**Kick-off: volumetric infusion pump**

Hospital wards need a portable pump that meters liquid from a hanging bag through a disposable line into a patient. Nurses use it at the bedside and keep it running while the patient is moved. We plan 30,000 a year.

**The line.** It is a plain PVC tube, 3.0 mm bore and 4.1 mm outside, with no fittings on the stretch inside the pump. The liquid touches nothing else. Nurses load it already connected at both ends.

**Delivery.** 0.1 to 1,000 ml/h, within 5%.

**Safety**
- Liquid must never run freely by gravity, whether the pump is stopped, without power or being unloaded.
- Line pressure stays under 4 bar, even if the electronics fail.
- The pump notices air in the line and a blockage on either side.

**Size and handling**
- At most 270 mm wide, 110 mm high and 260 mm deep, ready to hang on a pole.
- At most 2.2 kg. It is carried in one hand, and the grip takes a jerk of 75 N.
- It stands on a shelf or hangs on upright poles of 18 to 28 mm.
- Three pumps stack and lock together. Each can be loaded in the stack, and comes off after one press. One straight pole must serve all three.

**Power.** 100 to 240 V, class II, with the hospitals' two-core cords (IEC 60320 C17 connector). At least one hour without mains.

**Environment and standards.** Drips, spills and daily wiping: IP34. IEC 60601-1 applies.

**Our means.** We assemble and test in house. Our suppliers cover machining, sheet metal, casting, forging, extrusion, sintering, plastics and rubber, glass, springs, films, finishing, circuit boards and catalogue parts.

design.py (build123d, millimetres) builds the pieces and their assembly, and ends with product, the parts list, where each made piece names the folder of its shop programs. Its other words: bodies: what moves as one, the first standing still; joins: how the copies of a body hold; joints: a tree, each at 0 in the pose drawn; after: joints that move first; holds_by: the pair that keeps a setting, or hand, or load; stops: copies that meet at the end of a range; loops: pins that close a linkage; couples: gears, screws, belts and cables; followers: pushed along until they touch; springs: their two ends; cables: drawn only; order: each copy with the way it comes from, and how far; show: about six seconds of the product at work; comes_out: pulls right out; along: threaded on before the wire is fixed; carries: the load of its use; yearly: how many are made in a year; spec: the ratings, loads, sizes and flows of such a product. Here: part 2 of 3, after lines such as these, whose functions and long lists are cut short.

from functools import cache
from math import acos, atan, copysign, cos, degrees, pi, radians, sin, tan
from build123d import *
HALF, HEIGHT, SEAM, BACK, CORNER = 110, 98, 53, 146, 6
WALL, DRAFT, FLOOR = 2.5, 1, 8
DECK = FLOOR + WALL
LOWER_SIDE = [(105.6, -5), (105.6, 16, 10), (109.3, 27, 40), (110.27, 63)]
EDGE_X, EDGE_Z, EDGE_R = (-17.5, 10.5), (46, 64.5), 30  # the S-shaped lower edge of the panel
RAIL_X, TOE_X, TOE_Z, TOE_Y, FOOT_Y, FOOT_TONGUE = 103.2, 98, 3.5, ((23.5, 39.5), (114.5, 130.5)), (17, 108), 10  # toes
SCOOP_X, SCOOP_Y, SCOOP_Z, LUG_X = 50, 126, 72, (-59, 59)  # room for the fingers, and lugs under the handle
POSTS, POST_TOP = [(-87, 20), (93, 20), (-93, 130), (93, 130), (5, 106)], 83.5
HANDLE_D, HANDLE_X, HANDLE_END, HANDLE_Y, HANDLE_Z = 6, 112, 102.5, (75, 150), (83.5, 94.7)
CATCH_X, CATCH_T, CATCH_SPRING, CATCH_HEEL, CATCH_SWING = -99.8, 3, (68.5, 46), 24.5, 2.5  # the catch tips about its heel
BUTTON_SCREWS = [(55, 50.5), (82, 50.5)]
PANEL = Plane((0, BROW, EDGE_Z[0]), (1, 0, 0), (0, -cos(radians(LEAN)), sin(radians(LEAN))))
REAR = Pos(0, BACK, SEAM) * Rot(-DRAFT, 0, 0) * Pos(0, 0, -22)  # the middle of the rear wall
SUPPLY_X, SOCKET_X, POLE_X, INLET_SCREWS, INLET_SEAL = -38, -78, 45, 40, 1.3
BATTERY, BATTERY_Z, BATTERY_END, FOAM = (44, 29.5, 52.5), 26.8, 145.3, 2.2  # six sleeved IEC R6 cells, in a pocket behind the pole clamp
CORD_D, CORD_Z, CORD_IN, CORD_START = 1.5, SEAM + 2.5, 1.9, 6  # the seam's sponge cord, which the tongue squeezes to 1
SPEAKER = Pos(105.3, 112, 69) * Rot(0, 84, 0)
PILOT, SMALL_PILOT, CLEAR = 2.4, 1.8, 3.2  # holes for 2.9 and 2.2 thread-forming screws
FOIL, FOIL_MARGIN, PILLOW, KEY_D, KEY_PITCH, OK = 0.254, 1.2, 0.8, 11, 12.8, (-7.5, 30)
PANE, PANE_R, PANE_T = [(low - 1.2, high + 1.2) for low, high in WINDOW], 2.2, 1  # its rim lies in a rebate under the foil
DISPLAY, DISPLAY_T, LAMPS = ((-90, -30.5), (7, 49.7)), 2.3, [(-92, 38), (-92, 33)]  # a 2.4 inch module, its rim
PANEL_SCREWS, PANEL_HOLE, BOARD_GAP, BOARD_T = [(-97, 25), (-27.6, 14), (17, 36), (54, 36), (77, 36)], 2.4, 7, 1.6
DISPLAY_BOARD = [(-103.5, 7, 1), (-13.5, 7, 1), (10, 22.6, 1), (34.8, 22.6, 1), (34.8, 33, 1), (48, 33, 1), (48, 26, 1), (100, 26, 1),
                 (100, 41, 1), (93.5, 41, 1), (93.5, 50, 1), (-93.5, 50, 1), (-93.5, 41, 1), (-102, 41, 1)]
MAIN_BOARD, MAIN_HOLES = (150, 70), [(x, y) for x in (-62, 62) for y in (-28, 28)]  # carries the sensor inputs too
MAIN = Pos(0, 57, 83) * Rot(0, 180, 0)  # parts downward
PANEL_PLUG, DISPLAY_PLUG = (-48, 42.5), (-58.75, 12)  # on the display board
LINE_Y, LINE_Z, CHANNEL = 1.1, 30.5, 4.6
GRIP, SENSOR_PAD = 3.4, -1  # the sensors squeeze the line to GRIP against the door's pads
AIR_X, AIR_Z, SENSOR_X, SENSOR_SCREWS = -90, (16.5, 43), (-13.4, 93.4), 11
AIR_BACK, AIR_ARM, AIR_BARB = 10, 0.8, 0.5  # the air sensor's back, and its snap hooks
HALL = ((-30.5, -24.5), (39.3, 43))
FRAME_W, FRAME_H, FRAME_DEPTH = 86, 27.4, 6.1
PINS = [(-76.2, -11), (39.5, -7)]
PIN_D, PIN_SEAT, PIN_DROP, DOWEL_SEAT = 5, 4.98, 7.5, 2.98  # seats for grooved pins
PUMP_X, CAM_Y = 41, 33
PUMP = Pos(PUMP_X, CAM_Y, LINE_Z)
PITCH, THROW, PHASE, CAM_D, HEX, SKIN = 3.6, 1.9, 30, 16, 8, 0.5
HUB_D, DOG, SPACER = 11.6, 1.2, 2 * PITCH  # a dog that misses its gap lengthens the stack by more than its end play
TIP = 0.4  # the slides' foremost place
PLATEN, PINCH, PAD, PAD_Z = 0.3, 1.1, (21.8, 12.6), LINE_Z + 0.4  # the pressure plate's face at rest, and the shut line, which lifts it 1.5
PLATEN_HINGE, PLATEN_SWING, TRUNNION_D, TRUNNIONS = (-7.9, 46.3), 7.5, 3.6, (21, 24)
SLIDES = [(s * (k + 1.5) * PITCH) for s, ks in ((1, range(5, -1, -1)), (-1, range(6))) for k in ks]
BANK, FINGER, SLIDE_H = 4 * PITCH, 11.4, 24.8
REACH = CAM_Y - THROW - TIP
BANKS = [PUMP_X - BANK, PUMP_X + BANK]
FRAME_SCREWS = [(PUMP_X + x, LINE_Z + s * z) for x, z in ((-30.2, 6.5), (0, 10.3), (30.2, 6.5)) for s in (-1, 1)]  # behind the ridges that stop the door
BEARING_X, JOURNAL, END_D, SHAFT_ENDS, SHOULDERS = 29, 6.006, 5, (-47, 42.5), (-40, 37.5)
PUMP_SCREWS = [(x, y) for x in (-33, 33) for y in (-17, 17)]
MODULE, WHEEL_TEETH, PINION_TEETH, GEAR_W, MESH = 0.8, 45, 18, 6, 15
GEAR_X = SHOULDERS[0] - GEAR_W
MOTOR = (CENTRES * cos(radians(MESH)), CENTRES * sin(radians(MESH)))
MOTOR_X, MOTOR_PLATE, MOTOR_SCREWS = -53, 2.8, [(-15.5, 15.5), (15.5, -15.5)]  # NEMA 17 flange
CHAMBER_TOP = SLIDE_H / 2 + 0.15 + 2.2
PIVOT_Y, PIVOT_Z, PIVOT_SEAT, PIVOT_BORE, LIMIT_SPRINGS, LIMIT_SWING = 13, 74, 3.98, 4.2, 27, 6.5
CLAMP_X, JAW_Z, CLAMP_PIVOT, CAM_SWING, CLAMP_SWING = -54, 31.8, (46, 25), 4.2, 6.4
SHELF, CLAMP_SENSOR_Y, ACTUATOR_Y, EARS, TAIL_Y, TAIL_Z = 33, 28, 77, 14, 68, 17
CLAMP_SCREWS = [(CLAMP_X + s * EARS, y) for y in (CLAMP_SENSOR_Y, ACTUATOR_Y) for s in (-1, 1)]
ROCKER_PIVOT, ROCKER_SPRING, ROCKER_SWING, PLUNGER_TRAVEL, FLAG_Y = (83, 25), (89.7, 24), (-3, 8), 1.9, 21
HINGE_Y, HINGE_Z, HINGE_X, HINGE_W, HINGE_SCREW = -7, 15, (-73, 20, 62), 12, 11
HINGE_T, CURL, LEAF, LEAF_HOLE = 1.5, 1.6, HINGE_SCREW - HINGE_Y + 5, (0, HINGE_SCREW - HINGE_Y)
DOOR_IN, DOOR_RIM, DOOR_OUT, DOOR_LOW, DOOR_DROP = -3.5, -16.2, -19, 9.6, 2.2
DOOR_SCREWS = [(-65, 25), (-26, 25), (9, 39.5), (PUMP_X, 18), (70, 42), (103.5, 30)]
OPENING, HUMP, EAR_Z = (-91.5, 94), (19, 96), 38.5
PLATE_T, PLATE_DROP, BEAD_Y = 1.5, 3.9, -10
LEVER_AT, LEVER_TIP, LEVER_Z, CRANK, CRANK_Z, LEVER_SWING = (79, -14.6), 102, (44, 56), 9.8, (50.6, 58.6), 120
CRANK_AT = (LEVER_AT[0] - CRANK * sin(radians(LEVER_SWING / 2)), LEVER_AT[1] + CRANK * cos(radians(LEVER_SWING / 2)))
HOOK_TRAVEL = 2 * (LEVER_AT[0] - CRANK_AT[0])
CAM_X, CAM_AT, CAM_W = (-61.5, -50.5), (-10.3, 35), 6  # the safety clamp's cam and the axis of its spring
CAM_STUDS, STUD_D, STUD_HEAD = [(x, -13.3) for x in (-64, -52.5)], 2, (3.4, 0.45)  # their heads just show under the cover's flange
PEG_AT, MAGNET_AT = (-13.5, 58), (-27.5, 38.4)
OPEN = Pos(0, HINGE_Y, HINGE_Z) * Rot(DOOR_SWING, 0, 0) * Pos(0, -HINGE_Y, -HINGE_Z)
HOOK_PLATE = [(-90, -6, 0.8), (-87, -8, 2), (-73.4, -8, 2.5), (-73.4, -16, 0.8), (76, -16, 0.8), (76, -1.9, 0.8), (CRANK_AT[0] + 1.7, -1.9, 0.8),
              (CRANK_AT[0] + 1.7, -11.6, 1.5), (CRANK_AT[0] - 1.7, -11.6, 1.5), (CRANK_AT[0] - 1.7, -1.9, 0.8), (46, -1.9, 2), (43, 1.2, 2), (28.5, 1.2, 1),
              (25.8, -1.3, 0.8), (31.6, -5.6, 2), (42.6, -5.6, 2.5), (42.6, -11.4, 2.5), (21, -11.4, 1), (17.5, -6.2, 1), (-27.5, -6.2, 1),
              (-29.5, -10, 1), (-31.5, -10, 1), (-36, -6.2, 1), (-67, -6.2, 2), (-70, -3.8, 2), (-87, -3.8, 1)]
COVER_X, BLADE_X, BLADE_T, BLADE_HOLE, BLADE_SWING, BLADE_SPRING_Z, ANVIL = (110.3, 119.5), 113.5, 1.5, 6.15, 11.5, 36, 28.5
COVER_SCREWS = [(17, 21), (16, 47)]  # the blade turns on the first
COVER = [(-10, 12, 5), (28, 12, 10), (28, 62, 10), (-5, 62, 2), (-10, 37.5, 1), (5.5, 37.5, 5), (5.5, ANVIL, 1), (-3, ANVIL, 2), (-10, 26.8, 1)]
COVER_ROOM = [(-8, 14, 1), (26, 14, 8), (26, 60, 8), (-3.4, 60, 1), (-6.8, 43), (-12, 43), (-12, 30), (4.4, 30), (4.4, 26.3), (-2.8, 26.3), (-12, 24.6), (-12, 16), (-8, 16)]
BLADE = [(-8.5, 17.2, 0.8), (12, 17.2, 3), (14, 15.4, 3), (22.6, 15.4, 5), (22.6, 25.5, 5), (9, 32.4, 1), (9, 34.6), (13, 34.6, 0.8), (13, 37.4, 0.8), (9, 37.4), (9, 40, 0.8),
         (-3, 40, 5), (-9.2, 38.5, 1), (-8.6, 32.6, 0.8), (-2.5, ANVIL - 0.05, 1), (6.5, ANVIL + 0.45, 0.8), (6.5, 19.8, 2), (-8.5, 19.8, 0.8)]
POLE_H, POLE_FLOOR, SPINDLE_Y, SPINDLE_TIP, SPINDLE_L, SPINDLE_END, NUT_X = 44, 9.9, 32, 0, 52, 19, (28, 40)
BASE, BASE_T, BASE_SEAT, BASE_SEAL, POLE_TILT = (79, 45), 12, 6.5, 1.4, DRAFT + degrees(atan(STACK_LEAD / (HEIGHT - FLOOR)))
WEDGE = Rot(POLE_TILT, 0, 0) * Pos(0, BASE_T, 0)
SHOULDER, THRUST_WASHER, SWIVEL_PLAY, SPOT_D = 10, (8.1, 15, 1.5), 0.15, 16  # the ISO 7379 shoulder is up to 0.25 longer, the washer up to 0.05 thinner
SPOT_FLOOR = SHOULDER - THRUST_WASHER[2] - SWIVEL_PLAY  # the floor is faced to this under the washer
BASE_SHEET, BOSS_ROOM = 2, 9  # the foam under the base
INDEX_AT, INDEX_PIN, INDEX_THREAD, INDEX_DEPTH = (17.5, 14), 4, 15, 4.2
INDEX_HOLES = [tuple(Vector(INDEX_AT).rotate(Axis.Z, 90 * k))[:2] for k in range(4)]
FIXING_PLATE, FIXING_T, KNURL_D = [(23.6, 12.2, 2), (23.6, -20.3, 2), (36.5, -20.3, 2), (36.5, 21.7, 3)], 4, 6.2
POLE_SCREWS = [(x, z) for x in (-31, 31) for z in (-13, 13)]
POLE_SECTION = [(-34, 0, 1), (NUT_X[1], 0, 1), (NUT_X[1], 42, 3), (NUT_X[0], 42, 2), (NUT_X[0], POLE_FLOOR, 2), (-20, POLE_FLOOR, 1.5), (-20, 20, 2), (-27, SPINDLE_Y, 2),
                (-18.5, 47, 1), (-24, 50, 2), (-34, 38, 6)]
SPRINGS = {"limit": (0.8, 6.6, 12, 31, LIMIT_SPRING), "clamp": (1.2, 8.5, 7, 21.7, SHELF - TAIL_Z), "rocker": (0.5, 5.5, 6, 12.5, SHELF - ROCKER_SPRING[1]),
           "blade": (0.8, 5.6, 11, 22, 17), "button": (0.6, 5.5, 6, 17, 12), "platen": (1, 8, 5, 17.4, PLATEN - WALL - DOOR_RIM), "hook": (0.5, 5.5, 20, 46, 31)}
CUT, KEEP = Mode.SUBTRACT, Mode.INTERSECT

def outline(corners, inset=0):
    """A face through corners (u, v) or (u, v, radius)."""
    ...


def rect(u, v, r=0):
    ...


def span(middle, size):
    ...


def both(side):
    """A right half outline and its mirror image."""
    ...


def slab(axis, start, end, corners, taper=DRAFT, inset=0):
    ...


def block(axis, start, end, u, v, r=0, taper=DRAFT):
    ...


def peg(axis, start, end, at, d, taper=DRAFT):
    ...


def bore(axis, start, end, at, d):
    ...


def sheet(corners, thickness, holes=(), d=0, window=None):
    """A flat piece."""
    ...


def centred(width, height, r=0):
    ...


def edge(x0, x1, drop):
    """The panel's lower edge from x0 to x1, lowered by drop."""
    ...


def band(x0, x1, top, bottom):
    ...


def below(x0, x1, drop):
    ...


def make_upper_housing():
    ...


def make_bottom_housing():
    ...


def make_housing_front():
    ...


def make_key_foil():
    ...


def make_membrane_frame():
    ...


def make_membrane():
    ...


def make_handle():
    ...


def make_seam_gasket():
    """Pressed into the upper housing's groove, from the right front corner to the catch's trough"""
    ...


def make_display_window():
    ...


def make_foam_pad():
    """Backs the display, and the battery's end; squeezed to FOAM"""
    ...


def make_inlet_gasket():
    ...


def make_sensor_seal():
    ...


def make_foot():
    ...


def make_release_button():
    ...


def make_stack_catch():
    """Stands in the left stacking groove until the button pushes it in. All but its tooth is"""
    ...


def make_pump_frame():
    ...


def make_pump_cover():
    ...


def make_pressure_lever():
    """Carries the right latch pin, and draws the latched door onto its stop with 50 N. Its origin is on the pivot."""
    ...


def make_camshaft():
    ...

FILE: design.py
def dogged_hub(length, dogs, hexagon):
    """Takes up its length of the camshaft. The dog on each end is half a ring that starts at the given angle."""
    with BuildPart() as hub:
        for s, angle in zip((-1, 1), dogs):
            add(peg("z", 0, s * ((length + DOG) / 2 - 0.01), (0, 0), HUB_D, 0.5))
            add(Rot(0, 0, angle) * block("z", s * ((length - DOG) / 2 - 0.01), s * length, (-7, 7), (-7, 0.04), taper=0), mode=CUT)
        with BuildSketch():
            RegularPolygon(HEX / 2 + 0.07, 6, major_radius=False, rotation=hexagon)
        extrude(amount=length, both=True, mode=CUT)
    return hub.part

def make_eccentric():
    """Its hexagon stands a half step off its throw, so that it gives twelve positions when turned over. The hub keeps the greased disc clear of the next slide,
    and the dog on each of its ends lets the next disc close up only when that is 30 degrees on."""
    with BuildPart() as cam:
        add(bore("z", -1, 1, (THROW, 0), CAM_D))
        Hole(HUB_D / 2 - 0.5)
        add(dogged_hub(PITCH, (-PHASE / 2, PHASE / 2), -PHASE / 2))
    return cam.part


def make_cam_spacer():
    """Carries the dogs' keying from one bank to the other, whichever way round it is put on."""
    return dogged_hub(SPACER, (PHASE + 180, PHASE), 0)


def make_slide():
    side = [(-REACH, FINGER / 2), (-11.1, FINGER / 2, 0.6), (-11.1, SLIDE_H / 2, 2), (11.1, SLIDE_H / 2, 2)]
    with BuildPart() as slide:
        with BuildSketch():
            add(outline(side + [(u, -v, *r) for u, v, *r in reversed(side)]))
            RectangleRounded(CAM_D + 0.25, CAM_D + 2 * THROW + 0.5, 5, mode=CUT)
        extrude(amount=PITCH / 2 - 0.03, both=True)
        fillet(slide.edges().filter_by(Axis.Y).group_by(Axis.X)[0], 1.2)
    return slide.part


def gear(teeth):
    """A spur gear's outline, 20 degrees, with 0.08 of backlash."""
    r, pressure = MODULE * teeth / 2, radians(20)

    def flank(radius, k, side):
        roll = acos(min(r * cos(pressure) / radius, 1))
        half = (pi * MODULE / 2 - 0.08) / (2 * r) + tan(pressure) - pressure - tan(roll) + roll
        return Vector(radius, 0).rotate(Axis.Z, 360 * k / teeth + side * degrees(half))

    radii = (r - 1.25 * MODULE, r, r + MODULE)
    with BuildSketch() as sketch:
        with BuildLine():
            for k in range(teeth):
                for side in (-1, 1):
                    ThreePointArc(*[flank(radius, k, side) for radius in radii])
                Line(flank(radii[2], k, -1), flank(radii[2], k, 1))
                Line(flank(radii[0], k, 1), flank(radii[0], k + 1, -1))
        make_face()
    return sketch.face()


def make_wheel():
    with BuildPart() as wheel:
        extrude(gear(WHEEL_TEETH), GEAR_W)
        for face, web in ((0, 1.8), (GEAR_W, GEAR_W - 1.8)):
            add(peg("z", face, web, (0, 0), 29.5, 3), mode=CUT)
        add(bore("z", 0, GEAR_W, (0, 0), 9.5))
        Hole(END_D / 2 - 0.04)
    return wheel.part


def motor_flat(start, end, tight=0):
    return bore("z", start, end, (0, 0), 5 - tight) - block("z", 7, 30, (-3, 3), (2 - tight / 2, 3), taper=0)


def make_pinion():
    """Driven by the shaft's flat, and shut in between the motor and the pump's flange."""
    start = GEAR_X - MOTOR_X
    with BuildPart() as pinion:
        extrude(Pos(0, 0, start) * gear(PINION_TEETH), GEAR_W + 2)
        add(peg("z", start, 2.5, (0, 0), 8.2))
        add([motor_flat(start, start + GEAR_W + 2, 0.08), peg("z", 2.5, start, (0, 0), 5.4)], mode=CUT)
    return pinion.part


def make_encoder_disc():
    with BuildPart() as disc:
        with BuildSketch(Plane.XY.offset(1.75)):
            Circle(14)
            with PolarLocations(13, len(SLIDES)):
                Rectangle(7, 3, mode=CUT)
        extrude(amount=1.5)
        add(bore("z", 0, 5, (0, 0), 9))
        Hole(END_D / 2 - 0.04)
    return disc.part


# Safety clamp and second clamp

def make_clamp_body():
    top, jaw, wide = SHELF + WALL, span(CLAMP_X, 4), EARS + 4
    with BuildPart() as body:
        add(slab("z", top, SHELF, [(CLAMP_X + x, y, *r) for x, y, *r in both([(wide, 15), (wide, 34, 3), (7, 42, 3), (7, 63, 3), (wide, 71, 3), (wide, 83, 3), (5, 93, 2)])], 0))
        add([block("z", top, z, (-59, -33), (14, 16.6), taper=0.5) for z in (DECK, 43.5)])  # closes the tunnel
        add([block("z", top, JAW_Z, jaw, (-6, 16), taper=19), block("z", top, 40, jaw, (-6, 15))])  # the fixed jaw, a ridge 1.5 wide
        add([block("z", top, top + 5, span(CLAMP_X + s * 3.5, 2.2), (34, 66)) for s in (-1, 1)])
        add([block("z", SHELF, 20, (CLAMP_X + s * 2.1, CLAMP_X + s * 4.8), y, taper=0.5) for s in (-1, 1) for y in ((15, 56), (76, 86.8))])
        add([slab("x", -60, -50, [(-7, JAW_Z - 1), (-2, JAW_Z - 1), (-7, JAW_Z + 4.5)], 0), slab("x", -60, -50, [(-7, 37), (-3, 41), (-7, 41)], 0)], mode=CUT)
        add([block("z", DECK, 30, span(CLAMP_X, 4.8), (13, 16.8), taper=0.5), block("z", SHELF, top, span(CLAMP_X, 3), (FLAG_Y - 3.5, FLAG_Y + 2.3))], mode=CUT)
        add(peg("z", SHELF, TAIL_Z + 5 + (TAIL_Y + 1.5 - CLAMP_PIVOT[0]) * sin(radians(CLAMP_SWING)), (CLAMP_X, TAIL_Y), 5.4))
        add(peg("z", SHELF, ROCKER_SPRING[1] + 3.4, (CLAMP_X, ROCKER_SPRING[0]), 4.2))
        add([bore("z", SHELF, top, at, CLEAR) for at in CLAMP_SCREWS] + [bore("z", SHELF, top, (CLAMP_X, ACTUATOR_Y), 4)], mode=CUT)
        add([bore("x", -60, -48, at, DOWEL_SEAT) for at in (CLAMP_PIVOT, ROCKER_PIVOT)], mode=CUT)
    return body.part


def make_clamp_lever():
    tang, keel = span(TAIL_Y, 3), DECK + 0.8
    with BuildPart() as lever:
        add(slab("x", *span(CLAMP_X, 4), [(-14, 23, 1), (0, 23), (14, 20.6), (46, 17.5, 3), (53, keel, 2), (83, keel), (84.3, 15.5), (73, TAIL_Z), (tang[1], TAIL_Z), (tang[1], TAIL_Z + 5),
                                           (tang[0], TAIL_Z + 5), (tang[0], TAIL_Z), (62.5, TAIL_Z, 1), (50, 29, 3), (10, 29, 2), (6, JAW_Z, 1), (-9.5, JAW_Z, 1), (-12, 25.5, 1), (-14, 25.5, 1)], 0))
        add(slab("y", -12, -6.3, [(CLAMP_X + 0.8, JAW_Z), (CLAMP_X + 2, JAW_Z - 0.7), (CLAMP_X + 2, JAW_Z)], 0), mode=CUT)  # lead-in for the cam
        add(block("x", *span(CLAMP_X, 2), span(FLAG_Y, 3), (28, 40), taper=0))  # flag for the sensor
        pad = block("x", CLAMP_X + 2, -37, (-14, 6), (23, 25.5), 1, 0.5)
        add(pad & block("z", 20, 30, (-70, -37), (-14.2, 6.2), 5, 0))  # thumb pad
        add([peg("x", CLAMP_X + 2, -41, (y, 25.3), 1.6, 0.5) for y in (-9, -6, -3, 0)])
        add(bore("x", -60, -50, CLAMP_PIVOT, 3.2), mode=CUT)
    return lever.part


def make_rocker():
    """Its ledge springs under the lever's tail when the jaws are 4.5 apart"""
    y, z = ROCKER_SPRING
    with BuildPart() as rocker:
        add(slab("x", *span(CLAMP_X, 4), [(73.3, 31.7), (80, 31.7, 1), (86.5, 28, 2), (86.7, z), (y - 1, z), (y - 1, z + 3), (y + 1, z + 3), (y + 1, z), (92.4, z), (92.4, 21.5, 1), (89.4, 18, 2),
                                           (89.4, 11.6, 1), (84.25, 11.6, 0.8), (84.25, 15), (86.2, 15), (86.2, 21, 1), (80, 22, 2), (73.3, 28.5, 1)], 0))
        add(bore("x", -60, -50, ROCKER_PIVOT, 3.2), mode=CUT)
    return rocker.part

def make_clamp_cam(staked=True):
    """Hangs under the hook plate on two heat-staked studs. Its rod guides the spring that folds the door lever back"""
    (left, right), (y, z), (head, high), top = CAM_X, CAM_AT, STUD_HEAD, EDGE_Z[0] - PLATE_DROP - PLATE_T
    low, (first, row) = JAW_Z - (CLAMP_PIVOT[0] - y - CAM_W / 2) * tan(radians(CAM_SWING)), CAM_STUDS[0]
    side = [(left, top - 0.2), (left, low + 4), (left + 4 / tan(radians(30)), low, 2), (right, low, 0.5), (right, top - 0.2)]
    with BuildPart() as cam:
        add(slab("y", *span(y, CAM_W), side, 0))
        add([slab("y", y + s * CAM_W / 2, y + s, [c[:2] for c in side], inset=2) for s in (-1, 1)], mode=CUT)
        add([block("y", row, end, (first - 2, right + 0.2), (top - 2, top), taper=0.5) for end in (row - 2.5, y + CAM_W / 2)])
        add(bore("x", right, right + SPRINGS["hook"][4] + 3.5, CAM_AT, 3.4))
        add([bore("z", top - 1, top + PLATE_T + (0 if staked else high * (head / STUD_D) ** 2), at, STUD_D) for at in CAM_STUDS])
        if staked:
            add([bore("z", top + PLATE_T, top + PLATE_T + high, at, head) for at in CAM_STUDS])
    return cam.part


def cover_shape(corners, inset):
    """The second clamp's cover leans in toward its top."""
    out = COVER_X[1] - inset
    return slab("x", COVER_X[0], out, corners, 0.5) - slab("y", -20, 40, [(out, 49), (out - 5, 64), (out + 1, 64)], 0)


def make_clamp_cover():
    inner, stop = COVER_X[1] - 2.2, Vector(COVER_SCREWS[0]) + Vector(-20, 0.3).rotate(Axis.Z, -BLADE_SWING)
    with BuildPart() as cover:
        add(cover_shape(COVER, 0))
        add(cover_shape(COVER_ROOM, 2.2), mode=CUT)
        add([bore("x", inner + 0.5, BLADE_X + BLADE_T + 0.2, at, 7.5) for at in COVER_SCREWS])
        add([block("x", inner, COVER_X[0] + 1, (23, 26.5), span(BLADE_SPRING_Z + s * 3.8, 1.5)) for s in (-1, 1)])  # spring seat
        add(bore("x", inner, BLADE_X - 0.5, (stop.X, stop.Y), 3))  # stops the open blade
        add([bore("x", x, 120, at, d) for at in COVER_SCREWS for x, d in ((110, CLEAR), (COVER_X[1] - 1, 5.9))], mode=CUT)
    return cover.part


def make_clamp_blade():
    return sheet(BLADE, BLADE_T, COVER_SCREWS[:1], BLADE_HOLE)


# Door

def door_outline(ear):
    top = edge(-HALF, HALF, DOOR_DROP)[::-1]
    right = [(120, DOOR_LOW, 3), (120, EAR_Z, 2), (HALF, EAR_Z)] if ear else [(HALF, DOOR_LOW, 3)]
    return [(-107, 27, 30), (-103.5, DOOR_LOW, 3), *right, (*top[0], 3), *top[1:3], (*top[3], 3)]


def liner_room():
    back = DOOR_IN - WALL
    return [slab("y", DOOR_RIM, back, door_outline(False), 0.5, 2.3), slab("y", DOOR_RIM, back, band(*OPENING, -1, 5), 0.5),
            block("y", DOOR_RIM, -12.8, (100, 117.7), (DOOR_LOW + 2.3, EAR_Z - 2.3), 1, 0.5), block("y", back, -1.7, (HUMP[0] + WALL, OPENING[1] - 0.2), (50.3, 64)),
            block("y", DOOR_RIM, back, (LEVER_TIP - 8, 112), (40, 54.3), taper=0.5)]  # a finger reaches behind the lever


@cache
def make_door_liner():
    back, top = DOOR_IN - WALL, EDGE_Z[1] - DOOR_DROP
    with BuildPart() as liner:
        add(slab("y", DOOR_RIM, DOOR_IN, door_outline(False), 0.5))
        fillet(liner.edges().group_by(Axis.Y)[-1], 1.5)
        add(block("z", 0, 70, span(0, 2 * HALF + 0.2), (-30, DOOR_IN + 0.1), 6, 0), mode=KEEP)
        add(slab("y", DOOR_RIM, -10.5, [(100, DOOR_LOW), *door_outline(True)[2:4], (100, EAR_Z)], 0.5))  # the ear that works the second clamp
        add(block("y", back, -0.4, HUMP, (48, top - 0.1), 1.5, 3))
        add(liner_room(), mode=CUT)
        add([block("y", back, DOOR_RIM, x, span(z, 1.7), taper=0.5) for x, z in (((-20, 108.5), 22.5), ((-14, 4), 38.5), ((77, 108.5), 38.5))])
        add(block("y", DOOR_IN, back, (104, 112), (40, 54.3), 2), mode=CUT)
        finger, prong = [(-10.5, 35.4), (-6.5, 36.2, 0.9), (-6.5, 38.2, 0.9), (-10.5, EAR_Z)], [(-10.5, 29), (-1.2, 29.3, 0.6), (-1.2, 33.3, 0.6), (-10.5, 36.7)]
        for x, side in (((112.5, 116), finger), ((110.5, 113.2), prong), ((115.4, 118), prong)):  # the finger lifts the blade, the prongs press the line home
            add(slab("x", *x, side, 0) & block("y", -10.5, 0, x, (10, 40)))
        add([block("y", back, DOOR_IN, span(x, PAD[0] + 0.6), span(PAD_Z - 0.2, PAD[1] + 1.2), 1.2, 0) for x in BANKS], mode=CUT)  # windows for the pressure plate
        add([block("y", DOOR_IN, DOOR_IN - 0.8, span(PUMP_X + s * 34.5, 15.4 if s else 4.4), span(LINE_Z, 15), 1, 20) for s in (-1, 0, 1)], mode=CUT)  # beds for the frame's ridges
        add([peg("y", DOOR_IN, -1.8, (x, LINE_Z), 11, 10) for x in SENSOR_X])
        add([block("y", DOOR_IN, SENSOR_PAD, span(x, 9.5), span(LINE_Z, 3 if x == AIR_X else 3.6), 0.8, 5) for x in (AIR_X, *SENSOR_X)])
        add(block("y", back, DOOR_RIM, (-60.2, -32.8), (DOOR_LOW + 1, 27.2), taper=0.5))  # pocket for the safety clamp
        add([block("y", DOOR_IN, -14.6, (-58, -35), (14, 40.4), 1, 0.5), block("y", DOOR_IN, -5.3, (-57.5, -35.5), (5, 16), taper=0)], mode=CUT)
        add([block("y", 1, back - 0.1, x, (z, 70), 1, 0) for x, z in (((OPENING[0] + 0.3, -49), 40.3), (span(PINS[0][0], 6.6), 37.7), ((22, 63.5), 55.8))], mode=CUT)  # room for hooks and pins
        for x in HINGE_X:
            add(block("y", back, HINGE_Y - 1.5, span(x, 28), (DOOR_LOW + 1, HINGE_Z + 5.4), taper=0))
            add(block("y", DOOR_IN, DOOR_RIM, span(x, HINGE_W + 0.8), (5, HINGE_Z + CURL + HINGE_T + 0.6), taper=0.5), mode=CUT)
            add(slab("x", *span(x, 24.2), [(HINGE_Y - 2, HINGE_Z - 1.55), (HINGE_Y + 1.5, HINGE_Z - 1.5, 1.45), (HINGE_Y + 1.5, HINGE_Z + 1.5, 1.45), (HINGE_Y - 2, HINGE_Z + 1.55)], 0), mode=CUT)
        for at in DOOR_SCREWS:
            add(bore("y", back, back - 2.2, at, 9.6))
            add([bore("y", DOOR_IN, back - 0.2, at, 6.4), bore("y", back, back - 3, at, CLEAR)], mode=CUT)
        for s in (-1, 1):  # cradles for the pressure plate's trunnions
            x = (PUMP_X + s * (TRUNNIONS[0] + 0.15), PUMP_X + s * TRUNNIONS[1])
            add(block("y", back, PLATEN_HINGE[0] - 2, x, span(PLATEN_HINGE[1], TRUNNION_D + 4), taper=0.5))
            add(block("y", PLATEN_HINGE[0] - 2, back, span(sum(x) / 2, 3.4), span(PLATEN_HINGE[1], TRUNNION_D + 0.25), taper=0.5), mode=CUT)
        add([block("y", back, DOOR_RIM, x, z, taper=0.5) for x, z in (((105.5, 108.5), (54.5, 61)), (span(LEVER_TIP - 9, 2), (38.5, 50.2)))]
            + [block("y", -1, DOOR_RIM, span(LEVER_TIP - 9, 2.1), (49, LEVER_Z[1]), taper=0.5)])  # the peg's boss, the lever's stop
        add([bore("x", 112, 105, PEG_AT, DOWEL_SEAT), bore("y", back, back + 1.2, MAGNET_AT, 4.2)], mode=CUT)
    return liner.part


@cache
def make_door_cover():
    x, y = LEVER_AT
    flange = [(OPENING[0] + 0.3, DOOR_OUT), (OPENING[1] - 0.3, DOOR_OUT), (OPENING[1] - 0.6, -2.2), (66.3, -2.2), (66, -8.5, 4), (PINS[1][0] + 4, -8.5), (PINS[1][0] + 2.5, -11.8, 2),
              (PINS[1][0] - 1, -11.8, 2), (PINS[1][0] - 4.5, -13, 3), (PINS[0][0] + 4, -13), (PINS[0][0] + 2, -14.4, 2), (PINS[0][0] - 2, -14.4, 2),
              (PINS[0][0] - 4, -10.5), (OPENING[0] + 0.5, -10.5)]
    with BuildPart() as cover:
        add(slab("y", DOOR_RIM, DOOR_OUT, door_outline(True), 0))
        fillet(cover.edges().group_by(Axis.Y)[0], 1.2)
        add(slab("y", DOOR_RIM, 0, band(-100, 100, DOOR_DROP, PLATE_DROP - 0.2), 0.5) & slab("z", 30, 70, flange, 0))
        track = (CAM_STUDS[0][0] - 2, CAM_STUDS[1][0] + HOOK_TRAVEL + 2)  # clears the cam's staked heads
        add(block("y", -12, DOOR_RIM + 0.7, track, span(EDGE_Z[0] - PLATE_DROP, 2 * STUD_HEAD[1] + 0.25), taper=0.5), mode=CUT)
        for ends, z in (((-72.5, -66.5), EDGE_Z[0]), ((-31.5, -24), EDGE_Z[0]), ((45, 64), EDGE_Z[1])):  # ribs that carry the hook plate
            add(block("y", DOOR_RIM, -7.5, ends, span(z - PLATE_DROP - PLATE_T - 1.2, 1.8), taper=0.5))
        add([block("y", DOOR_RIM, HINGE_Y - 1.5, span(at + s * 9.2, 1.6), span(HINGE_Z, 5), taper=0.5) for at in HINGE_X for s in (-1, 1)])
        add([peg("y", DOOR_RIM, DOOR_IN - WALL - 2.2, at, 6.2) for at in DOOR_SCREWS])
        add([peg("y", -8, DOOR_RIM - 0.6, at, PILOT + 0.05, 0.5) for at in DOOR_SCREWS], mode=CUT)
        stop = PLATEN - WALL - (PLATEN_HINGE[1] - LINE_Z + 2.7) * tan(radians(PLATEN_SWING))
        for at in BANKS:  # studs that seat the platen springs and stop the pressure plate
            add(peg("y", DOOR_RIM, stop, (at, LINE_Z), 5.6, 0.5))
            add(peg("y", stop, DOOR_RIM, (at, LINE_Z), 3, 0.5), mode=CUT)
        for s in (-1, 1):  # these close the trunnions' cradles, and fork round the cam's rod
            add(block("y", DOOR_RIM, PLATEN_HINGE[0] - TRUNNION_D / 2 - 0.1, span(PUMP_X + s * (TRUNNIONS[1] - 1.3), 1.8), span(PLATEN_HINGE[1], TRUNNION_D - 0.2), taper=0.5))
            seat = CAM_X[1] + SPRINGS["hook"][4]
            add(block("y", DOOR_RIM, CAM_AT[0] + 3, (seat - 0.05, seat + 3), span(CAM_AT[1] + s * 2.8, 1.8), taper=0.5))
        add([block("y", DOOR_RIM, DOOR_OUT, (start, 125), (low, LEVER_Z[1] + 0.2), taper=0) for start, low in ((x - 7.6, LEVER_Z[0] - 0.3), (LEVER_TIP - 4, 40))], mode=CUT)
        for z in ((LEVER_Z[0] - 3.4, LEVER_Z[0] - 0.15), (LEVER_Z[1] + 0.15, LEVER_Z[1] + 2.7)):  # eyes for the lever's pivot
            add(block("y", DOOR_RIM, y + 3.6, span(x, 7.2), z, taper=0.5))
        add(bore("z", LEVER_Z[0] - 4, LEVER_Z[1] + 3, LEVER_AT, DOWEL_SEAT), mode=CUT)
    return cover.part


def make_pressure_plate():
    """Backs the line on two springs, so that the pinch shuts whatever the tolerances, and lets go at about 3 bar. It swings about an axis along the line,
    so that it presses alike at every slide."""
    back, (y, z), half = DOOR_IN - WALL, PLATEN_HINGE, TRUNNIONS[0]
    lean = (PLATEN - TIP + SKIN + PINCH) / (z - LINE_Z)
    side = [(PUMP_X + x, *rest) for x, *rest in both([(27.5, 23.7, 1), (27.5, 37), (half, 40.5), (half, z + 1, 0.5)])]
    with BuildPart() as plate:
        add([slab("y", y, back, side, 0.5), slab("y", y, back - 6.2, side, 0.5)])
        add(slab("y", back - 6.2, back - 2.6, side, inset=2), mode=CUT)
        for x in (-half / 2, half / 2):  # crossed ribs, against twisting
            add([Pos(PUMP_X + x, 0, 41.3) * Rot(0, s * 22, 0) * block("y", back - 2.6, back - 6.2, span(0, half), span(0, 1.8)) for s in (-1, 1)])
        add(bore("x", *span(PUMP_X, 2 * TRUNNIONS[1]), PLATEN_HINGE, TRUNNION_D))
        add([block("y", back, 2, span(x, PAD[0]), span(PAD_Z, PAD[1]), 1, 0.5) for x in BANKS])
        add(slab("x", 0, 80, [(PLATEN + 10 * lean, LINE_Z - 10), (PLATEN - 10 * lean, LINE_Z + 10), (3, LINE_Z + 10), (3, LINE_Z - 10)], 0), mode=CUT)
        add([block("y", back - 6.2, PLATEN - WALL, span(x, PAD[0] - 3.4), span(PAD_Z, PAD[1] - 3.2), 1, 0.5) for x in BANKS], mode=CUT)
    return plate.part


def plate_side(drop):
    """The hook plate's upper face, lowered by drop, with its bead and all that lies under it."""
    with BuildPart() as side:
        add(slab("y", -26, 10, below(-100, 86, PLATE_DROP + drop), 0))
        path = outline(below(-100, 86, PLATE_DROP + 1.6)).outer_wire().edges()
        arcs = path.filter_by(GeomType.CIRCLE) + path.filter_by(lambda e: e.geom_type == GeomType.LINE and EDGE_X[0] < e.center().X < EDGE_X[1] and e.center().Y > 1)
        spine = Plane.XZ.offset(-BEAD_Y) * Wire(arcs).trim(0.05, 0.93)
        with BuildSketch(Plane(spine @ 0, z_dir=spine % 0)):
            Circle(2.8 - drop)
        sweep(path=spine)
        with Locations(spine @ 0, spine @ 1):
            Sphere(2.79 - drop)
    return side.part


def make_hook_plate():
    with BuildPart() as plate:
        add(plate_side(0))
        add(plate_side(PLATE_T), mode=CUT)
        add(slab("z", 30, 70, HOOK_PLATE, 0), mode=KEEP)
        add([bore("z", 30, 50, at, STUD_D + 0.1) for at in CAM_STUDS], mode=CUT)
    return plate.part


def make_door_lever():
    """Lies in the door's outer face; its crank pin slides the hook plate. Let go, it springs back flat, so that the door folds down on a table"""
    (x, y), (low, top) = LEVER_AT, LEVER_Z
    with BuildPart() as lever:
        add([peg("z", top, low, LEVER_AT, 7.8, 0.5), slab("z", top, low, [(x, DOOR_OUT), (LEVER_TIP, DOOR_OUT, 0.8), (LEVER_TIP, DOOR_RIM - 0.8, 0.8), (LEVER_TIP - 6, DOOR_RIM), (LEVER_TIP - 10.5, DOOR_RIM), (x, y + 2)], 0.5)])
        with BuildSketch(Plane.XY.offset(top)):
            with Locations(Location(((x + CRANK_AT[0]) / 2, (y + CRANK_AT[1]) / 2), 90 + LEVER_SWING / 2)):
                SlotCenterToCenter(CRANK, 5.6)
        extrude(amount=CRANK_Z[0] - top, taper=0.5)
        add(bore("z", top, CRANK_Z[1], CRANK_AT, 5.5))
        add([peg("z", low, top, LEVER_AT, 3.45, 0.5), bore("z", *CRANK_Z, CRANK_AT, DOWEL_SEAT)], mode=CUT)
    return lever.part


def make_hinge():
    """About its pin; the leaf points to +y."""
    with BuildPart() as hinge:
        with BuildSketch(Plane.YZ):
            Circle(CURL + HINGE_T)
            Circle(CURL, mode=CUT)
            Polygon((0, 0), (0, -4), (4, -4), (4, 0), align=None, mode=CUT)
            add(outline(rect((0, LEAF), (-CURL - HINGE_T, -CURL))))
        extrude(amount=HINGE_W / 2, both=True)
        with Locations(LEAF_HOLE):
            Hole(CLEAR / 2)
    return hinge.part


# Pole clamp

def make_pole_clamp():
    with BuildPart() as clamp:
        add(slab("z", -POLE_H / 2, POLE_H / 2, POLE_SECTION, 0))
        add([bore("y", 0, POLE_FLOOR, (0, 0), 8.1), bore("y", 0, POLE_FLOOR, INDEX_AT, 8), bore("x", *NUT_X, (SPINDLE_Y, 0), 8)], mode=CUT)
        add(bore("y", SPOT_FLOOR, POLE_FLOOR, (0, 0), SPOT_D), mode=CUT)
    return clamp.part


def make_fixing_plate():
    """Stands in a slot behind the rear wall, astride the battery."""
    return sheet(both(FIXING_PLATE), FIXING_T, POLE_SCREWS, 4)


def corner(at, start, r):
    """The corner of the pole base that holds a screw."""
    return block("y", start, 20, *[(v - copysign(r, v), 2 * v + copysign(r, v)) for v in at], r, -2.5)


def base_casting():
    with BuildPart() as base:
        add(slab("y", 0, 20, centred(*BASE, 4)))
        with BuildPart(mode=CUT):
            add(slab("y", 0, 20, centred(*BASE, 6), 2.5, 2.7))
            add(WEDGE * block("y", -INDEX_DEPTH, 15, (-50, 50), (-40, 40), taper=0), mode=CUT)
            add([block("y", 0, 20, span(0, w), span(0, h), 1, -2.5) for w, h in ((90, 2.4), (2.4, 60))] + [peg("y", 0, 20, (0, 0.7), 12, -2.5)], mode=CUT)
            add([corner(at, 0, 6.8) for at in POLE_SCREWS], mode=CUT)
        add([WEDGE * block("y", 0, 15, (-50, 50), (-40, 40), taper=0), *[corner(at, BASE_SEAT, 4.3) for at in POLE_SCREWS]], mode=CUT)
        add([peg("y", 0, -BASE_SEAL, at, 8.6) for at in POLE_SCREWS])  # these bear on the wall, and set the seal's squeeze
        add([peg("y", -BASE_SEAL, 8, at, 4.8) for at in POLE_SCREWS] + [peg("y", 0, 20, (0, 0.7), 3.4)], mode=CUT)
    return base.part


def make_pole_base():
    """Covers the battery's pocket."""
    with BuildPart() as base:
        add(base_casting())
        add([WEDGE * bore("y", 0, -15, (0, 0), 6)] + [WEDGE * bore("y", 0, -INDEX_DEPTH - 2, at, INDEX_PIN + 0.1) for at in INDEX_HOLES], mode=CUT)
    return base.part


def make_base_seal():
    return sheet(centred(*BASE, 4), BASE_SHEET, POLE_SCREWS, BOSS_ROOM)


def make_spindle():
    with BuildPart() as spindle:
        add([bore("z", 0, SPINDLE_L, (0, 0), 8), bore("z", SPINDLE_L, SPINDLE_L + SPINDLE_END, (0, 0), KNURL_D)])  # M8, and a knurled end
        chamfer(spindle.edges().group_by(Axis.Z)[0], 1)
        chamfer(spindle.edges().group_by(Axis.Z)[-1], 0.5)
    return spindle.part


def make_knob():
    with BuildPart() as knob:
        add(peg("z", 0, 22, (0, 0), 27, 5))
        fillet(knob.edges().group_by(Axis.Z)[-1], 4)
        with PolarLocations(12.4, 8):
            add(peg("z", 0, 15, (0, 0), 5, 6))
        add(peg("z", 0, 19.5, (0, 0), 22.6, 5), mode=CUT)
        add(peg("z", 20, 0, (0, 0), 11.5))
        add(Pos(0, 0, -SPINDLE_L) * make_spindle(), mode=CUT)
    return knob.part


def make_spring(name):
    wire, outer, _, _, fitted = SPRINGS[name]
    with BuildPart() as spring:
        Cylinder(outer / 2, fitted, align=(Align.CENTER, Align.CENTER, Align.MIN))
        Hole(outer / 2 - wire)
    return spring.part


# Circuit boards

def make_display_board():
    return sheet(DISPLAY_BOARD, BOARD_T, PANEL_SCREWS, PANEL_HOLE)

def make_processor_board():
    return sheet(centred(*MAIN_BOARD, 3), BOARD_T, MAIN_HOLES, CLEAR)


# Bought parts

def make_screw(d, length, head, high, point=0):
    with BuildPart() as screw:
        add(bore("z", 0, high, (0, 0), head))
        fillet(screw.edges().group_by(Axis.Z)[-1], high * 0.45)
        add(bore("z", 0, point - length, (0, 0), d))
        if point:
            add(peg("z", point - length, -length, (0, 0), d, 26))
    return screw.part


def make_ring(inside, outside, width):
    with BuildPart() as ring:
        add(bore("z", 0, width, (0, 0), outside))
        Hole(inside / 2)
    return ring.part


def make_dowel(d, length):
    with BuildPart() as pin:
        add(bore("z", 0, length, (0, 0), d))
        chamfer(pin.edges().filter_by(GeomType.CIRCLE), d / 10)
    return pin.part


def make_nut():
    with BuildPart() as nut:
        with BuildSketch():
            RegularPolygon(6.5, 6, major_radius=False)
            Circle(4, mode=CUT)
        extrude(amount=4)
    return nut.part


def make_socket():
    with BuildPart() as socket:
        add([bore("z", 0, 2, (0, 0), 10), bore("z", 0, -8, (0, 0), 8), bore("z", -8, -13, (0, 0), 6.5)])
        add(bore("z", 2, -5, (0, 0), 5.6), mode=CUT)
        with PolarLocations(1.6, 4):
            add(bore("z", -5, 0, (0, 0), 1))
    return socket.part


def make_shoulder_screw():
    with BuildPart() as screw:
        add([bore("z", 0, 5.5, (0, 0), 13), bore("z", 0, -SHOULDER, (0, 0), 8), bore("z", -SHOULDER, -SHOULDER - 11, (0, 0), 6)])
        with BuildSketch(Plane.XY.offset(5.5)):
            RegularPolygon(2, 6, major_radius=False)
        extrude(amount=-3.3, mode=CUT)
    return screw.part


def make_index_body():
    with BuildPart() as body:
        with BuildSketch():
            RegularPolygon(5, 6, major_radius=False)
        extrude(amount=5)
        add(bore("z", 0, -INDEX_THREAD, (0, 0), 8))
        Hole(INDEX_PIN / 2 + 0.03)
    return body.part


def make_index_pin():
    with BuildPart() as pin:
        add([bore("z", -INDEX_THREAD - 4, 6, (0, 0), INDEX_PIN), peg("z", 15, 5.3, (0, 0), 18, 20), peg("z", 15, 22.3, (0, 0), 18, 25)])
    return pin.part


def make_motor():
    with BuildPart() as motor:
        add(block("z", 0, -20, span(0, 42.3), span(0, 42.3), taper=0))
        chamfer(motor.edges().filter_by(Axis.Z), 4.5)
        add(bore("z", 0, 2, (0, 0), 22))
        add([bore("z", 2, -4, (0, 0), 5.2)] + [bore("z", 0, -4.5, (i * 15.5, j * 15.5), 3) for i in (-1, 1) for j in (-1, 1)], mode=CUT)
    return motor.part


def flange():
    with BuildPart() as ears:
        with BuildSketch():
            SlotCenterToCenter(2 * EARS, 7)
            with GridLocations(2 * EARS, 0, 2, 1):
                Circle(CLEAR / 2, mode=CUT)
        extrude(amount=1)
    return ears.part


def make_actuator():
    with BuildPart() as actuator:
        add([flange(), bore("z", 0, 19, (0, 0), 20), bore("z", 19, 26, (0, 0), 9)])
        add(bore("z", 0, 15.5, (0, 0), 3.1), mode=CUT)
    return actuator.part


def make_clamp_sensor():
    """Sees the lever's flag sink when the rocker has caught; the pump starts only after that has been tripped."""
    y = FLAG_Y - CLAMP_SENSOR_Y
    with BuildPart() as sensor:
        add([flange(), block("z", 0, 6.5, (-6, 6), (y - 3, 3.5), taper=0)])
        add(block("z", 0, 6.5, span(0, 3.2), (y - 3, y + 3), taper=0), mode=CUT)
    return sensor.part


def make_light_barrier():
    with BuildPart() as barrier:
        add([block("z", -2.5, 4, (37.4, 43), (10.5, 21), taper=0), block("z", WALL, 4, (29.5, 38), (13.5, 21), taper=0)])
        add([block("z", -3, 5, (38.7, 41.3), (0, 15), taper=0), bore("z", 0, 5, PUMP_SCREWS[3], 3.8)], mode=CUT)
    return barrier.part


def make_air_sensor():
    low, top, catch, root = AIR_Z[0] + 1.6, AIR_Z[1] - 1.6, WALL + 0.05, AIR_BACK - 1
    with BuildPart() as sensor:
        add([block("y", 1.2, 0, span(AIR_X, 18), (AIR_Z[0] + 0.15, AIR_Z[1] - 0.15), 2.9, 0), block("y", 1.2, AIR_BACK, span(AIR_X, 14.8), (low + 2, top - 2), 1, 0)])
        for z in ((21, LINE_Z - GRIP / 2), (LINE_Z + GRIP / 2, 41)):  # ultrasonic horns
            add(block("y", 0, -3.3, span(AIR_X, 14), z, 2, 8))
        fillet(sensor.edges().group_by(Axis.Y)[0], 1.2)
        add(block("x", -110, -70, (-5, LINE_Y + 2.6), span(LINE_Z, GRIP), 1.6, 0), mode=CUT)
        hook = [(catch, -AIR_ARM), (catch, AIR_BARB), (5, 0), (AIR_BACK, 0, 1), (AIR_BACK, -2), (root, -2), (root, -AIR_ARM, 0.4)]
        for z, s in ((low, -1), (top, 1)):  # the hooks spring from its back and reach forward to the wall
            add(slab("x", *span(AIR_X, 5), [(y, z + s * out, *r) for y, out, *r in hook], 0))
    return sensor.part


def make_pressure_sensor():
    with BuildPart() as sensor:
        add([block("y", 7.4, 9, (-7, 7), (-14, 14), 1, 0), block("y", 7.4, SENSOR_PAD + GRIP, (-5.5, 5.5), (-3.2, 3.2), 1.4, 0), block("y", 9, 11.5, (-4.5, 4.5), (-7, 7), taper=0)])
        add([bore("y", 7, 10, (0, s * SENSOR_SCREWS), 2.4) for s in (-1, 1)], mode=CUT)
    return sensor.part


def make_door_sensor():
    (x0, x1), (z0, z1) = HALL
    with BuildPart() as sensor:
        add([block("y", WALL, -1.5, (x0 + 0.1, x1 - 0.1), (z0 + 0.1, z1 - 0.1), 0.6, 0), block("y", WALL, 5, (x0 - 0.8, x1 + 1.5), (z0 - 1.5, z1 + 1.5), taper=0)])
    return sensor.part


def make_power_supply():
    with BuildPart() as supply:
        face = -WALL - INLET_SEAL
        add([block("y", face, -50, span(0, 60), (-19, 23), 3, 0), block("y", face, 0, span(0, 30), span(0, 22), 2, 0)])
        add(slab("y", 0, -16, both([(12.3, -8.2, 2), (12.3, 3), (7, 8.2)]), 0), mode=CUT)  # IEC 60320 C18 inlet
        add([block("y", -16, -2, span(s * 7, 2), (-4, 0), taper=0) for s in (-1, 1)])
        add([bore("y", face, -12, (s * INLET_SCREWS / 2, 0), PILOT) for s in (-1, 1)], mode=CUT)
    return supply.part


def make_speaker():
    with BuildPart() as speaker:
        add([bore("z", 0, -2.4, (0, 0), 20), bore("z", -2.4, -4, (0, 0), 10)])
        add(peg("z", 0, -1.4, (0, 0), 16.5, 70), mode=CUT)
    return speaker.part


def along(axis, x, y, z):
    """A place whose own z points along "+x", "-y" and so on."""
    turn = {"+x": (90, 90, 0), "-x": (0, -90, 0), "+y": (-90, 0, 0), "-y": (90, 0, 0), "+z": (0, 0, 0), "-z": (180, 0, 0)}[axis]
    return Location((x, y, z), turn)


def opened(x, y, z):
    """Where a point of the shut door lies when it is open."""
    return list((OPEN * Pos(x, y, z)).position)


ANGLES = [180 + PHASE / 2 - k * PHASE for k in range(len(SLIDES))]  # the pinch travels from right to left
STROKES = [THROW * cos(radians(a)) for a in ANGLES]
ROTOR = PUMP * along("+x", MOTOR_X, *MOTOR)
MOUNT = REAR * Pos(POLE_X, BASE_SEAL, 0)
POLE = MOUNT * WEDGE
INDEX = POLE * along("+y", INDEX_AT[0], INDEX_THREAD + 0.3, INDEX_AT[1])

if __name__ == "__main__":
    screw, small_screw, m3 = make_screw(2.9, 9.5, 5.5, 2.4, 2.3), make_screw(2.2, 6.5, 4.2, 1.8, 1.8), make_screw(3, 6, 5.5, 3)
    long_screw, button_screw, m4 = make_screw(3.5, 16, 6.6, 2.9, 2.8), make_screw(2.2, 9.5, 4.2, 1.8, 1.8), make_screw(4, 16, 8, 3.1)
    slide, eccentric, foot, hinge, sensor = make_slide(), make_eccentric(), make_foot(), make_hinge(), make_pressure_sensor()
    pad, seal, nut, pivot = make_foam_pad(), make_sensor_seal(), make_nut(), make_dowel(3, 10)
    inner_ring, outer_ring, hinge_pin, latch_pin = make_ring(6, 10.2, 6), make_ring(10.3, 19, 6), make_dowel(3, 24), make_dowel(PIN_D, 12)
    bearings = [PUMP * along("+x", x, 0, 0) for x in (-BEARING_X - 6, BEARING_X)]
    rotor = ROTOR * Rot(0, 0, MESH + 180 / PINION_TEETH)
    assembly = Compound(children=[
        Location() * make_bottom_housing(),  # Bottom housing-1
        Location() * make_upper_housing(),  # Upper housing-1
        Location() * make_housing_front(),  # Housing front-1
        PANEL.location * make_key_foil(),  # Key foil-1
        PANEL.location * block("z", -WALL, -WALL - DISPLAY_T, *DISPLAY, taper=0),  # Display-1
        PANEL.location * Pos(0, 0, -FOIL - PANE_T) * make_display_window(),  # Display window-1
        PANEL.location * Pos(DISPLAY_PLUG[0], 28, -BOARD_GAP - 0.4) * pad,  # Foam pad-1
        along("+y", POLE_X, BATTERY_END - BATTERY[2] - FOAM - 0.4, BATTERY_Z) * pad,  # Foam pad-2
        Pos(0, 0, CORD_Z) * make_seam_gasket(),  # Seam gasket-1
        PANEL.location * Pos(0, 0, -BOARD_GAP - BOARD_T) * make_display_board(),  # Display board-1
        *[PANEL.location * along("-z", x, v, -BOARD_GAP - BOARD_T) * small_screw for x, v in PANEL_SCREWS],  # Display screw
        MAIN * make_processor_board(),  # Processor board-1
        *[MAIN * Pos(x, y, BOARD_T) * screw for x, y in MAIN_HOLES],  # Board screw
        SPEAKER * make_speaker(),  # Speaker-1
        Location() * make_handle(),  # Handle-1
        *[along(way, x, HANDLE_Y[0], HANDLE_Z[0]) * m3 for way, x in (("+x", WALL - HANDLE_END), ("-x", HANDLE_END - WALL))],  # Handle screw
        *[along("-z", x, HANDLE_Y[1], HANDLE_Z[1] - HANDLE_D / 2 - 3) * m3 for x in LUG_X],  # Lug screw
        *[along("-z", x, y, POST_TOP - WALL) * screw for x, y in POSTS],  # Case screw
        *[Pos(s * LOWER_SIDE[0][0], y, 0) * Rot(0, 0, 90 - 90 * s) * foot for s in (-1, 1) for y in FOOT_Y],  # Foot
        Location() * make_release_button(),  # Release button-1
        Location() * make_stack_catch(),  # Stack catch-1
        *[along("+x", CATCH_X + CATCH_T, *at) * button_screw for at in BUTTON_SCREWS],  # Button screw
        along("+x", CATCH_X + CATCH_T, *CATCH_SPRING) * make_spring("button"),  # Button spring-1
        REAR * Pos(SUPPLY_X, 0, 0) * make_power_supply(),  # Power supply-1
        REAR * along("-y", SUPPLY_X, -WALL, 0) * make_inlet_gasket(),  # Inlet gasket-1
        *[REAR * along("+y", SUPPLY_X + s * INLET_SCREWS / 2, 0, 0) * screw for s in (-1, 1)],  # Supply screw
        REAR * along("+y", SOCKET_X, 0, 0) * make_socket(),  # Accessory socket-1
        REAR * along("-y", SOCKET_X, -WALL, 0) * nut,  # Socket nut-1
        along("-y", POLE_X, BATTERY_END, BATTERY_Z) * sheet(centred(*BATTERY[:2], 7), BATTERY[2]),  # Battery-1
        REAR * along("-y", POLE_X, -WALL, 0) * make_fixing_plate(),  # Fixing plate-1
        MOUNT * along("-y", 0, 0.3, 0) * make_base_seal(),  # Base seal-1
        MOUNT * make_pole_base(),  # Pole base-1
        *[MOUNT * along("+y", x, BASE_SEAT, z) * m4 for x, z in POLE_SCREWS],  # Pole screw
        POLE * make_pole_clamp(),  # Pole clamp-1
        POLE * along("+y", 0, SPOT_FLOOR, 0) * make_ring(*THRUST_WASHER),  # Thrust washer-1
        POLE * along("+y", 0, SHOULDER, 0) * make_shoulder_screw(),  # Swivel screw-1
        INDEX * make_index_body(),  # Index plunger-1
        INDEX * make_index_pin(),  # Index pin-1
        POLE * along("+y", INDEX_AT[0], POLE_FLOOR, INDEX_AT[1]) * nut,  # Index nut-1
        POLE * along("+x", SPINDLE_TIP, SPINDLE_Y, 0) * make_spindle(),  # Spindle-1
        POLE * along("+x", SPINDLE_TIP + SPINDLE_L, SPINDLE_Y, 0) * make_knob(),  # Knob-1
        Location() * make_membrane_frame(),  # Membrane frame-1
        Location() * make_membrane(),  # Membrane-1
        *[along("+y", x, FRAME_DEPTH + 2, z) * small_screw for x, z in FRAME_SCREWS],  # Frame screw
        Location() * make_air_sensor(),  # Air sensor-1
        Location() * make_door_sensor(),  # Door sensor-1
        *[Pos(x, 0, LINE_Z) * sensor for x in SENSOR_X],  # Pressure sensor
        *[along("+y", x, FRAME_DEPTH, LINE_Z) * seal for x in SENSOR_X],  # Sensor seal
        *[along("+y", x, 9, LINE_Z + s * SENSOR_SCREWS) * small_screw for x in SENSOR_X for s in (-1, 1)],  # Sensor screw
        Pos(*PINS[0], EDGE_Z[0] - PIN_DROP) * latch_pin,  # Latch pin-1
        Pos(*PINS[1], EDGE_Z[1] - PIN_DROP) * make_dowel(PIN_D, 14),  # Sprung pin-1
        PUMP * make_pump_frame(),  # Pump frame-1
        PUMP * make_pump_cover(),  # Pump cover-1
        *[PUMP * Pos(x, y, 4 if (x, y) == PUMP_SCREWS[3] else WALL) * long_screw for x, y in PUMP_SCREWS],  # Pump screw
        PUMP * along("+x", 0, 0, 0) * make_camshaft(),  # Camshaft-1
        *[PUMP * along("+x", x, 0, 0) * Rot(0, 0, a) * Rot(180 * (a % 60 > 30), 0, 0) * eccentric for x, a in zip(SLIDES, ANGLES)],  # Eccentric
        PUMP * along("+x", 0, 0, 0) * make_cam_spacer(),  # Cam spacer-1
        *[PUMP * along("+x", x, y, 0) * slide for x, y in zip(SLIDES, STROKES)],  # Slide
        *[at * inner_ring for at in bearings],  # Inner ring
        *[at * outer_ring for at in bearings],  # Outer ring
        PUMP * along("+x", GEAR_X, 0, 0) * Rot(0, 0, MESH) * make_wheel(),  # Wheel-1
        PUMP * along("+x", SHOULDERS[1], 0, 0) * make_encoder_disc(),  # Encoder disc-1
        PUMP * make_light_barrier(),  # Light barrier-1
        ROTOR * make_motor(),  # Motor-1
        rotor * motor_flat(-3.8, 22),  # Motor shaft-1
        rotor * make_pinion(),  # Pinion-1
        *[ROTOR * Pos(u, v, MOTOR_PLATE - 0.1) * m3 for u, v in MOTOR_SCREWS],  # Motor screw
        Pos(PUMP_X, PIVOT_Y, PIVOT_Z) * make_pressure_lever(),  # Pressure lever-1
        along("+x", PUMP_X - 22.5, PIVOT_Y, PIVOT_Z) * make_dowel(4, 45),  # Pressure pivot-1
        *[Pos(x, PIVOT_Y + LIMIT_SPRINGS, LINE_Z + CHAMBER_TOP) * make_spring("limit") for x in BANKS],  # Limit spring
        Location() * make_clamp_body(),  # Clamp body-1
        Location() * make_clamp_lever(),  # Clamp lever-1
        Location() * make_rocker(),  # Rocker-1
        *[along("+x", CLAMP_X - 5, *at) * pivot for at in (CLAMP_PIVOT, ROCKER_PIVOT)],  # Clamp pivot
        Pos(CLAMP_X, TAIL_Y, TAIL_Z) * make_spring("clamp"),  # Clamp spring-1
        Pos(CLAMP_X, *ROCKER_SPRING) * make_spring("rocker"),  # Rocker spring-1
        Pos(CLAMP_X, CLAMP_SENSOR_Y, SHELF + WALL) * make_clamp_sensor(),  # Clamp sensor-1
        Pos(CLAMP_X, ACTUATOR_Y, SHELF + WALL) * make_actuator(),  # Clamp actuator-1
        Pos(CLAMP_X, ACTUATOR_Y, SHELF + 0.3) * make_dowel(3, 17),  # Plunger-1
        *[Pos(*at, SHELF + WALL + 1) * screw for at in CLAMP_SCREWS],  # Actuator screw
        Location() * make_clamp_cover(),  # Clamp cover-1
        along("+x", BLADE_X, 0, 0) * make_clamp_blade(),  # Clamp blade-1
        along("+y", BLADE_X + BLADE_T / 2, 9, BLADE_SPRING_Z) * make_spring("blade"),  # Blade spring-1
        *[along("+x", COVER_X[1] - 1, y, z) * screw for y, z in COVER_SCREWS],  # Cover screw
        OPEN * make_door_liner(),  # Door liner-1
        OPEN * make_door_cover(),  # Door cover-1
        OPEN * make_pressure_plate(),  # Pressure plate-1
        *[OPEN * along("+y", x, DOOR_RIM, LINE_Z) * make_spring("platen") for x in BANKS],  # Platen spring
        OPEN * make_hook_plate(),  # Hook plate-1
        OPEN * make_clamp_cam(),  # Clamp cam-1
        OPEN * along("+x", CAM_X[1], *CAM_AT) * make_spring("hook"),  # Hook spring-1
        OPEN * make_door_lever(),  # Door lever-1
        OPEN * Pos(*LEVER_AT, LEVER_Z[0] - 3.3) * make_dowel(3, 18),  # Lever pivot-1
        OPEN * Pos(*CRANK_AT, CRANK_Z[0]) * make_dowel(3, 10),  # Crank pin-1

        OPEN * along("+x", HALF - 4.5, *PEG_AT) * make_dowel(3, 10),  # Door peg-1
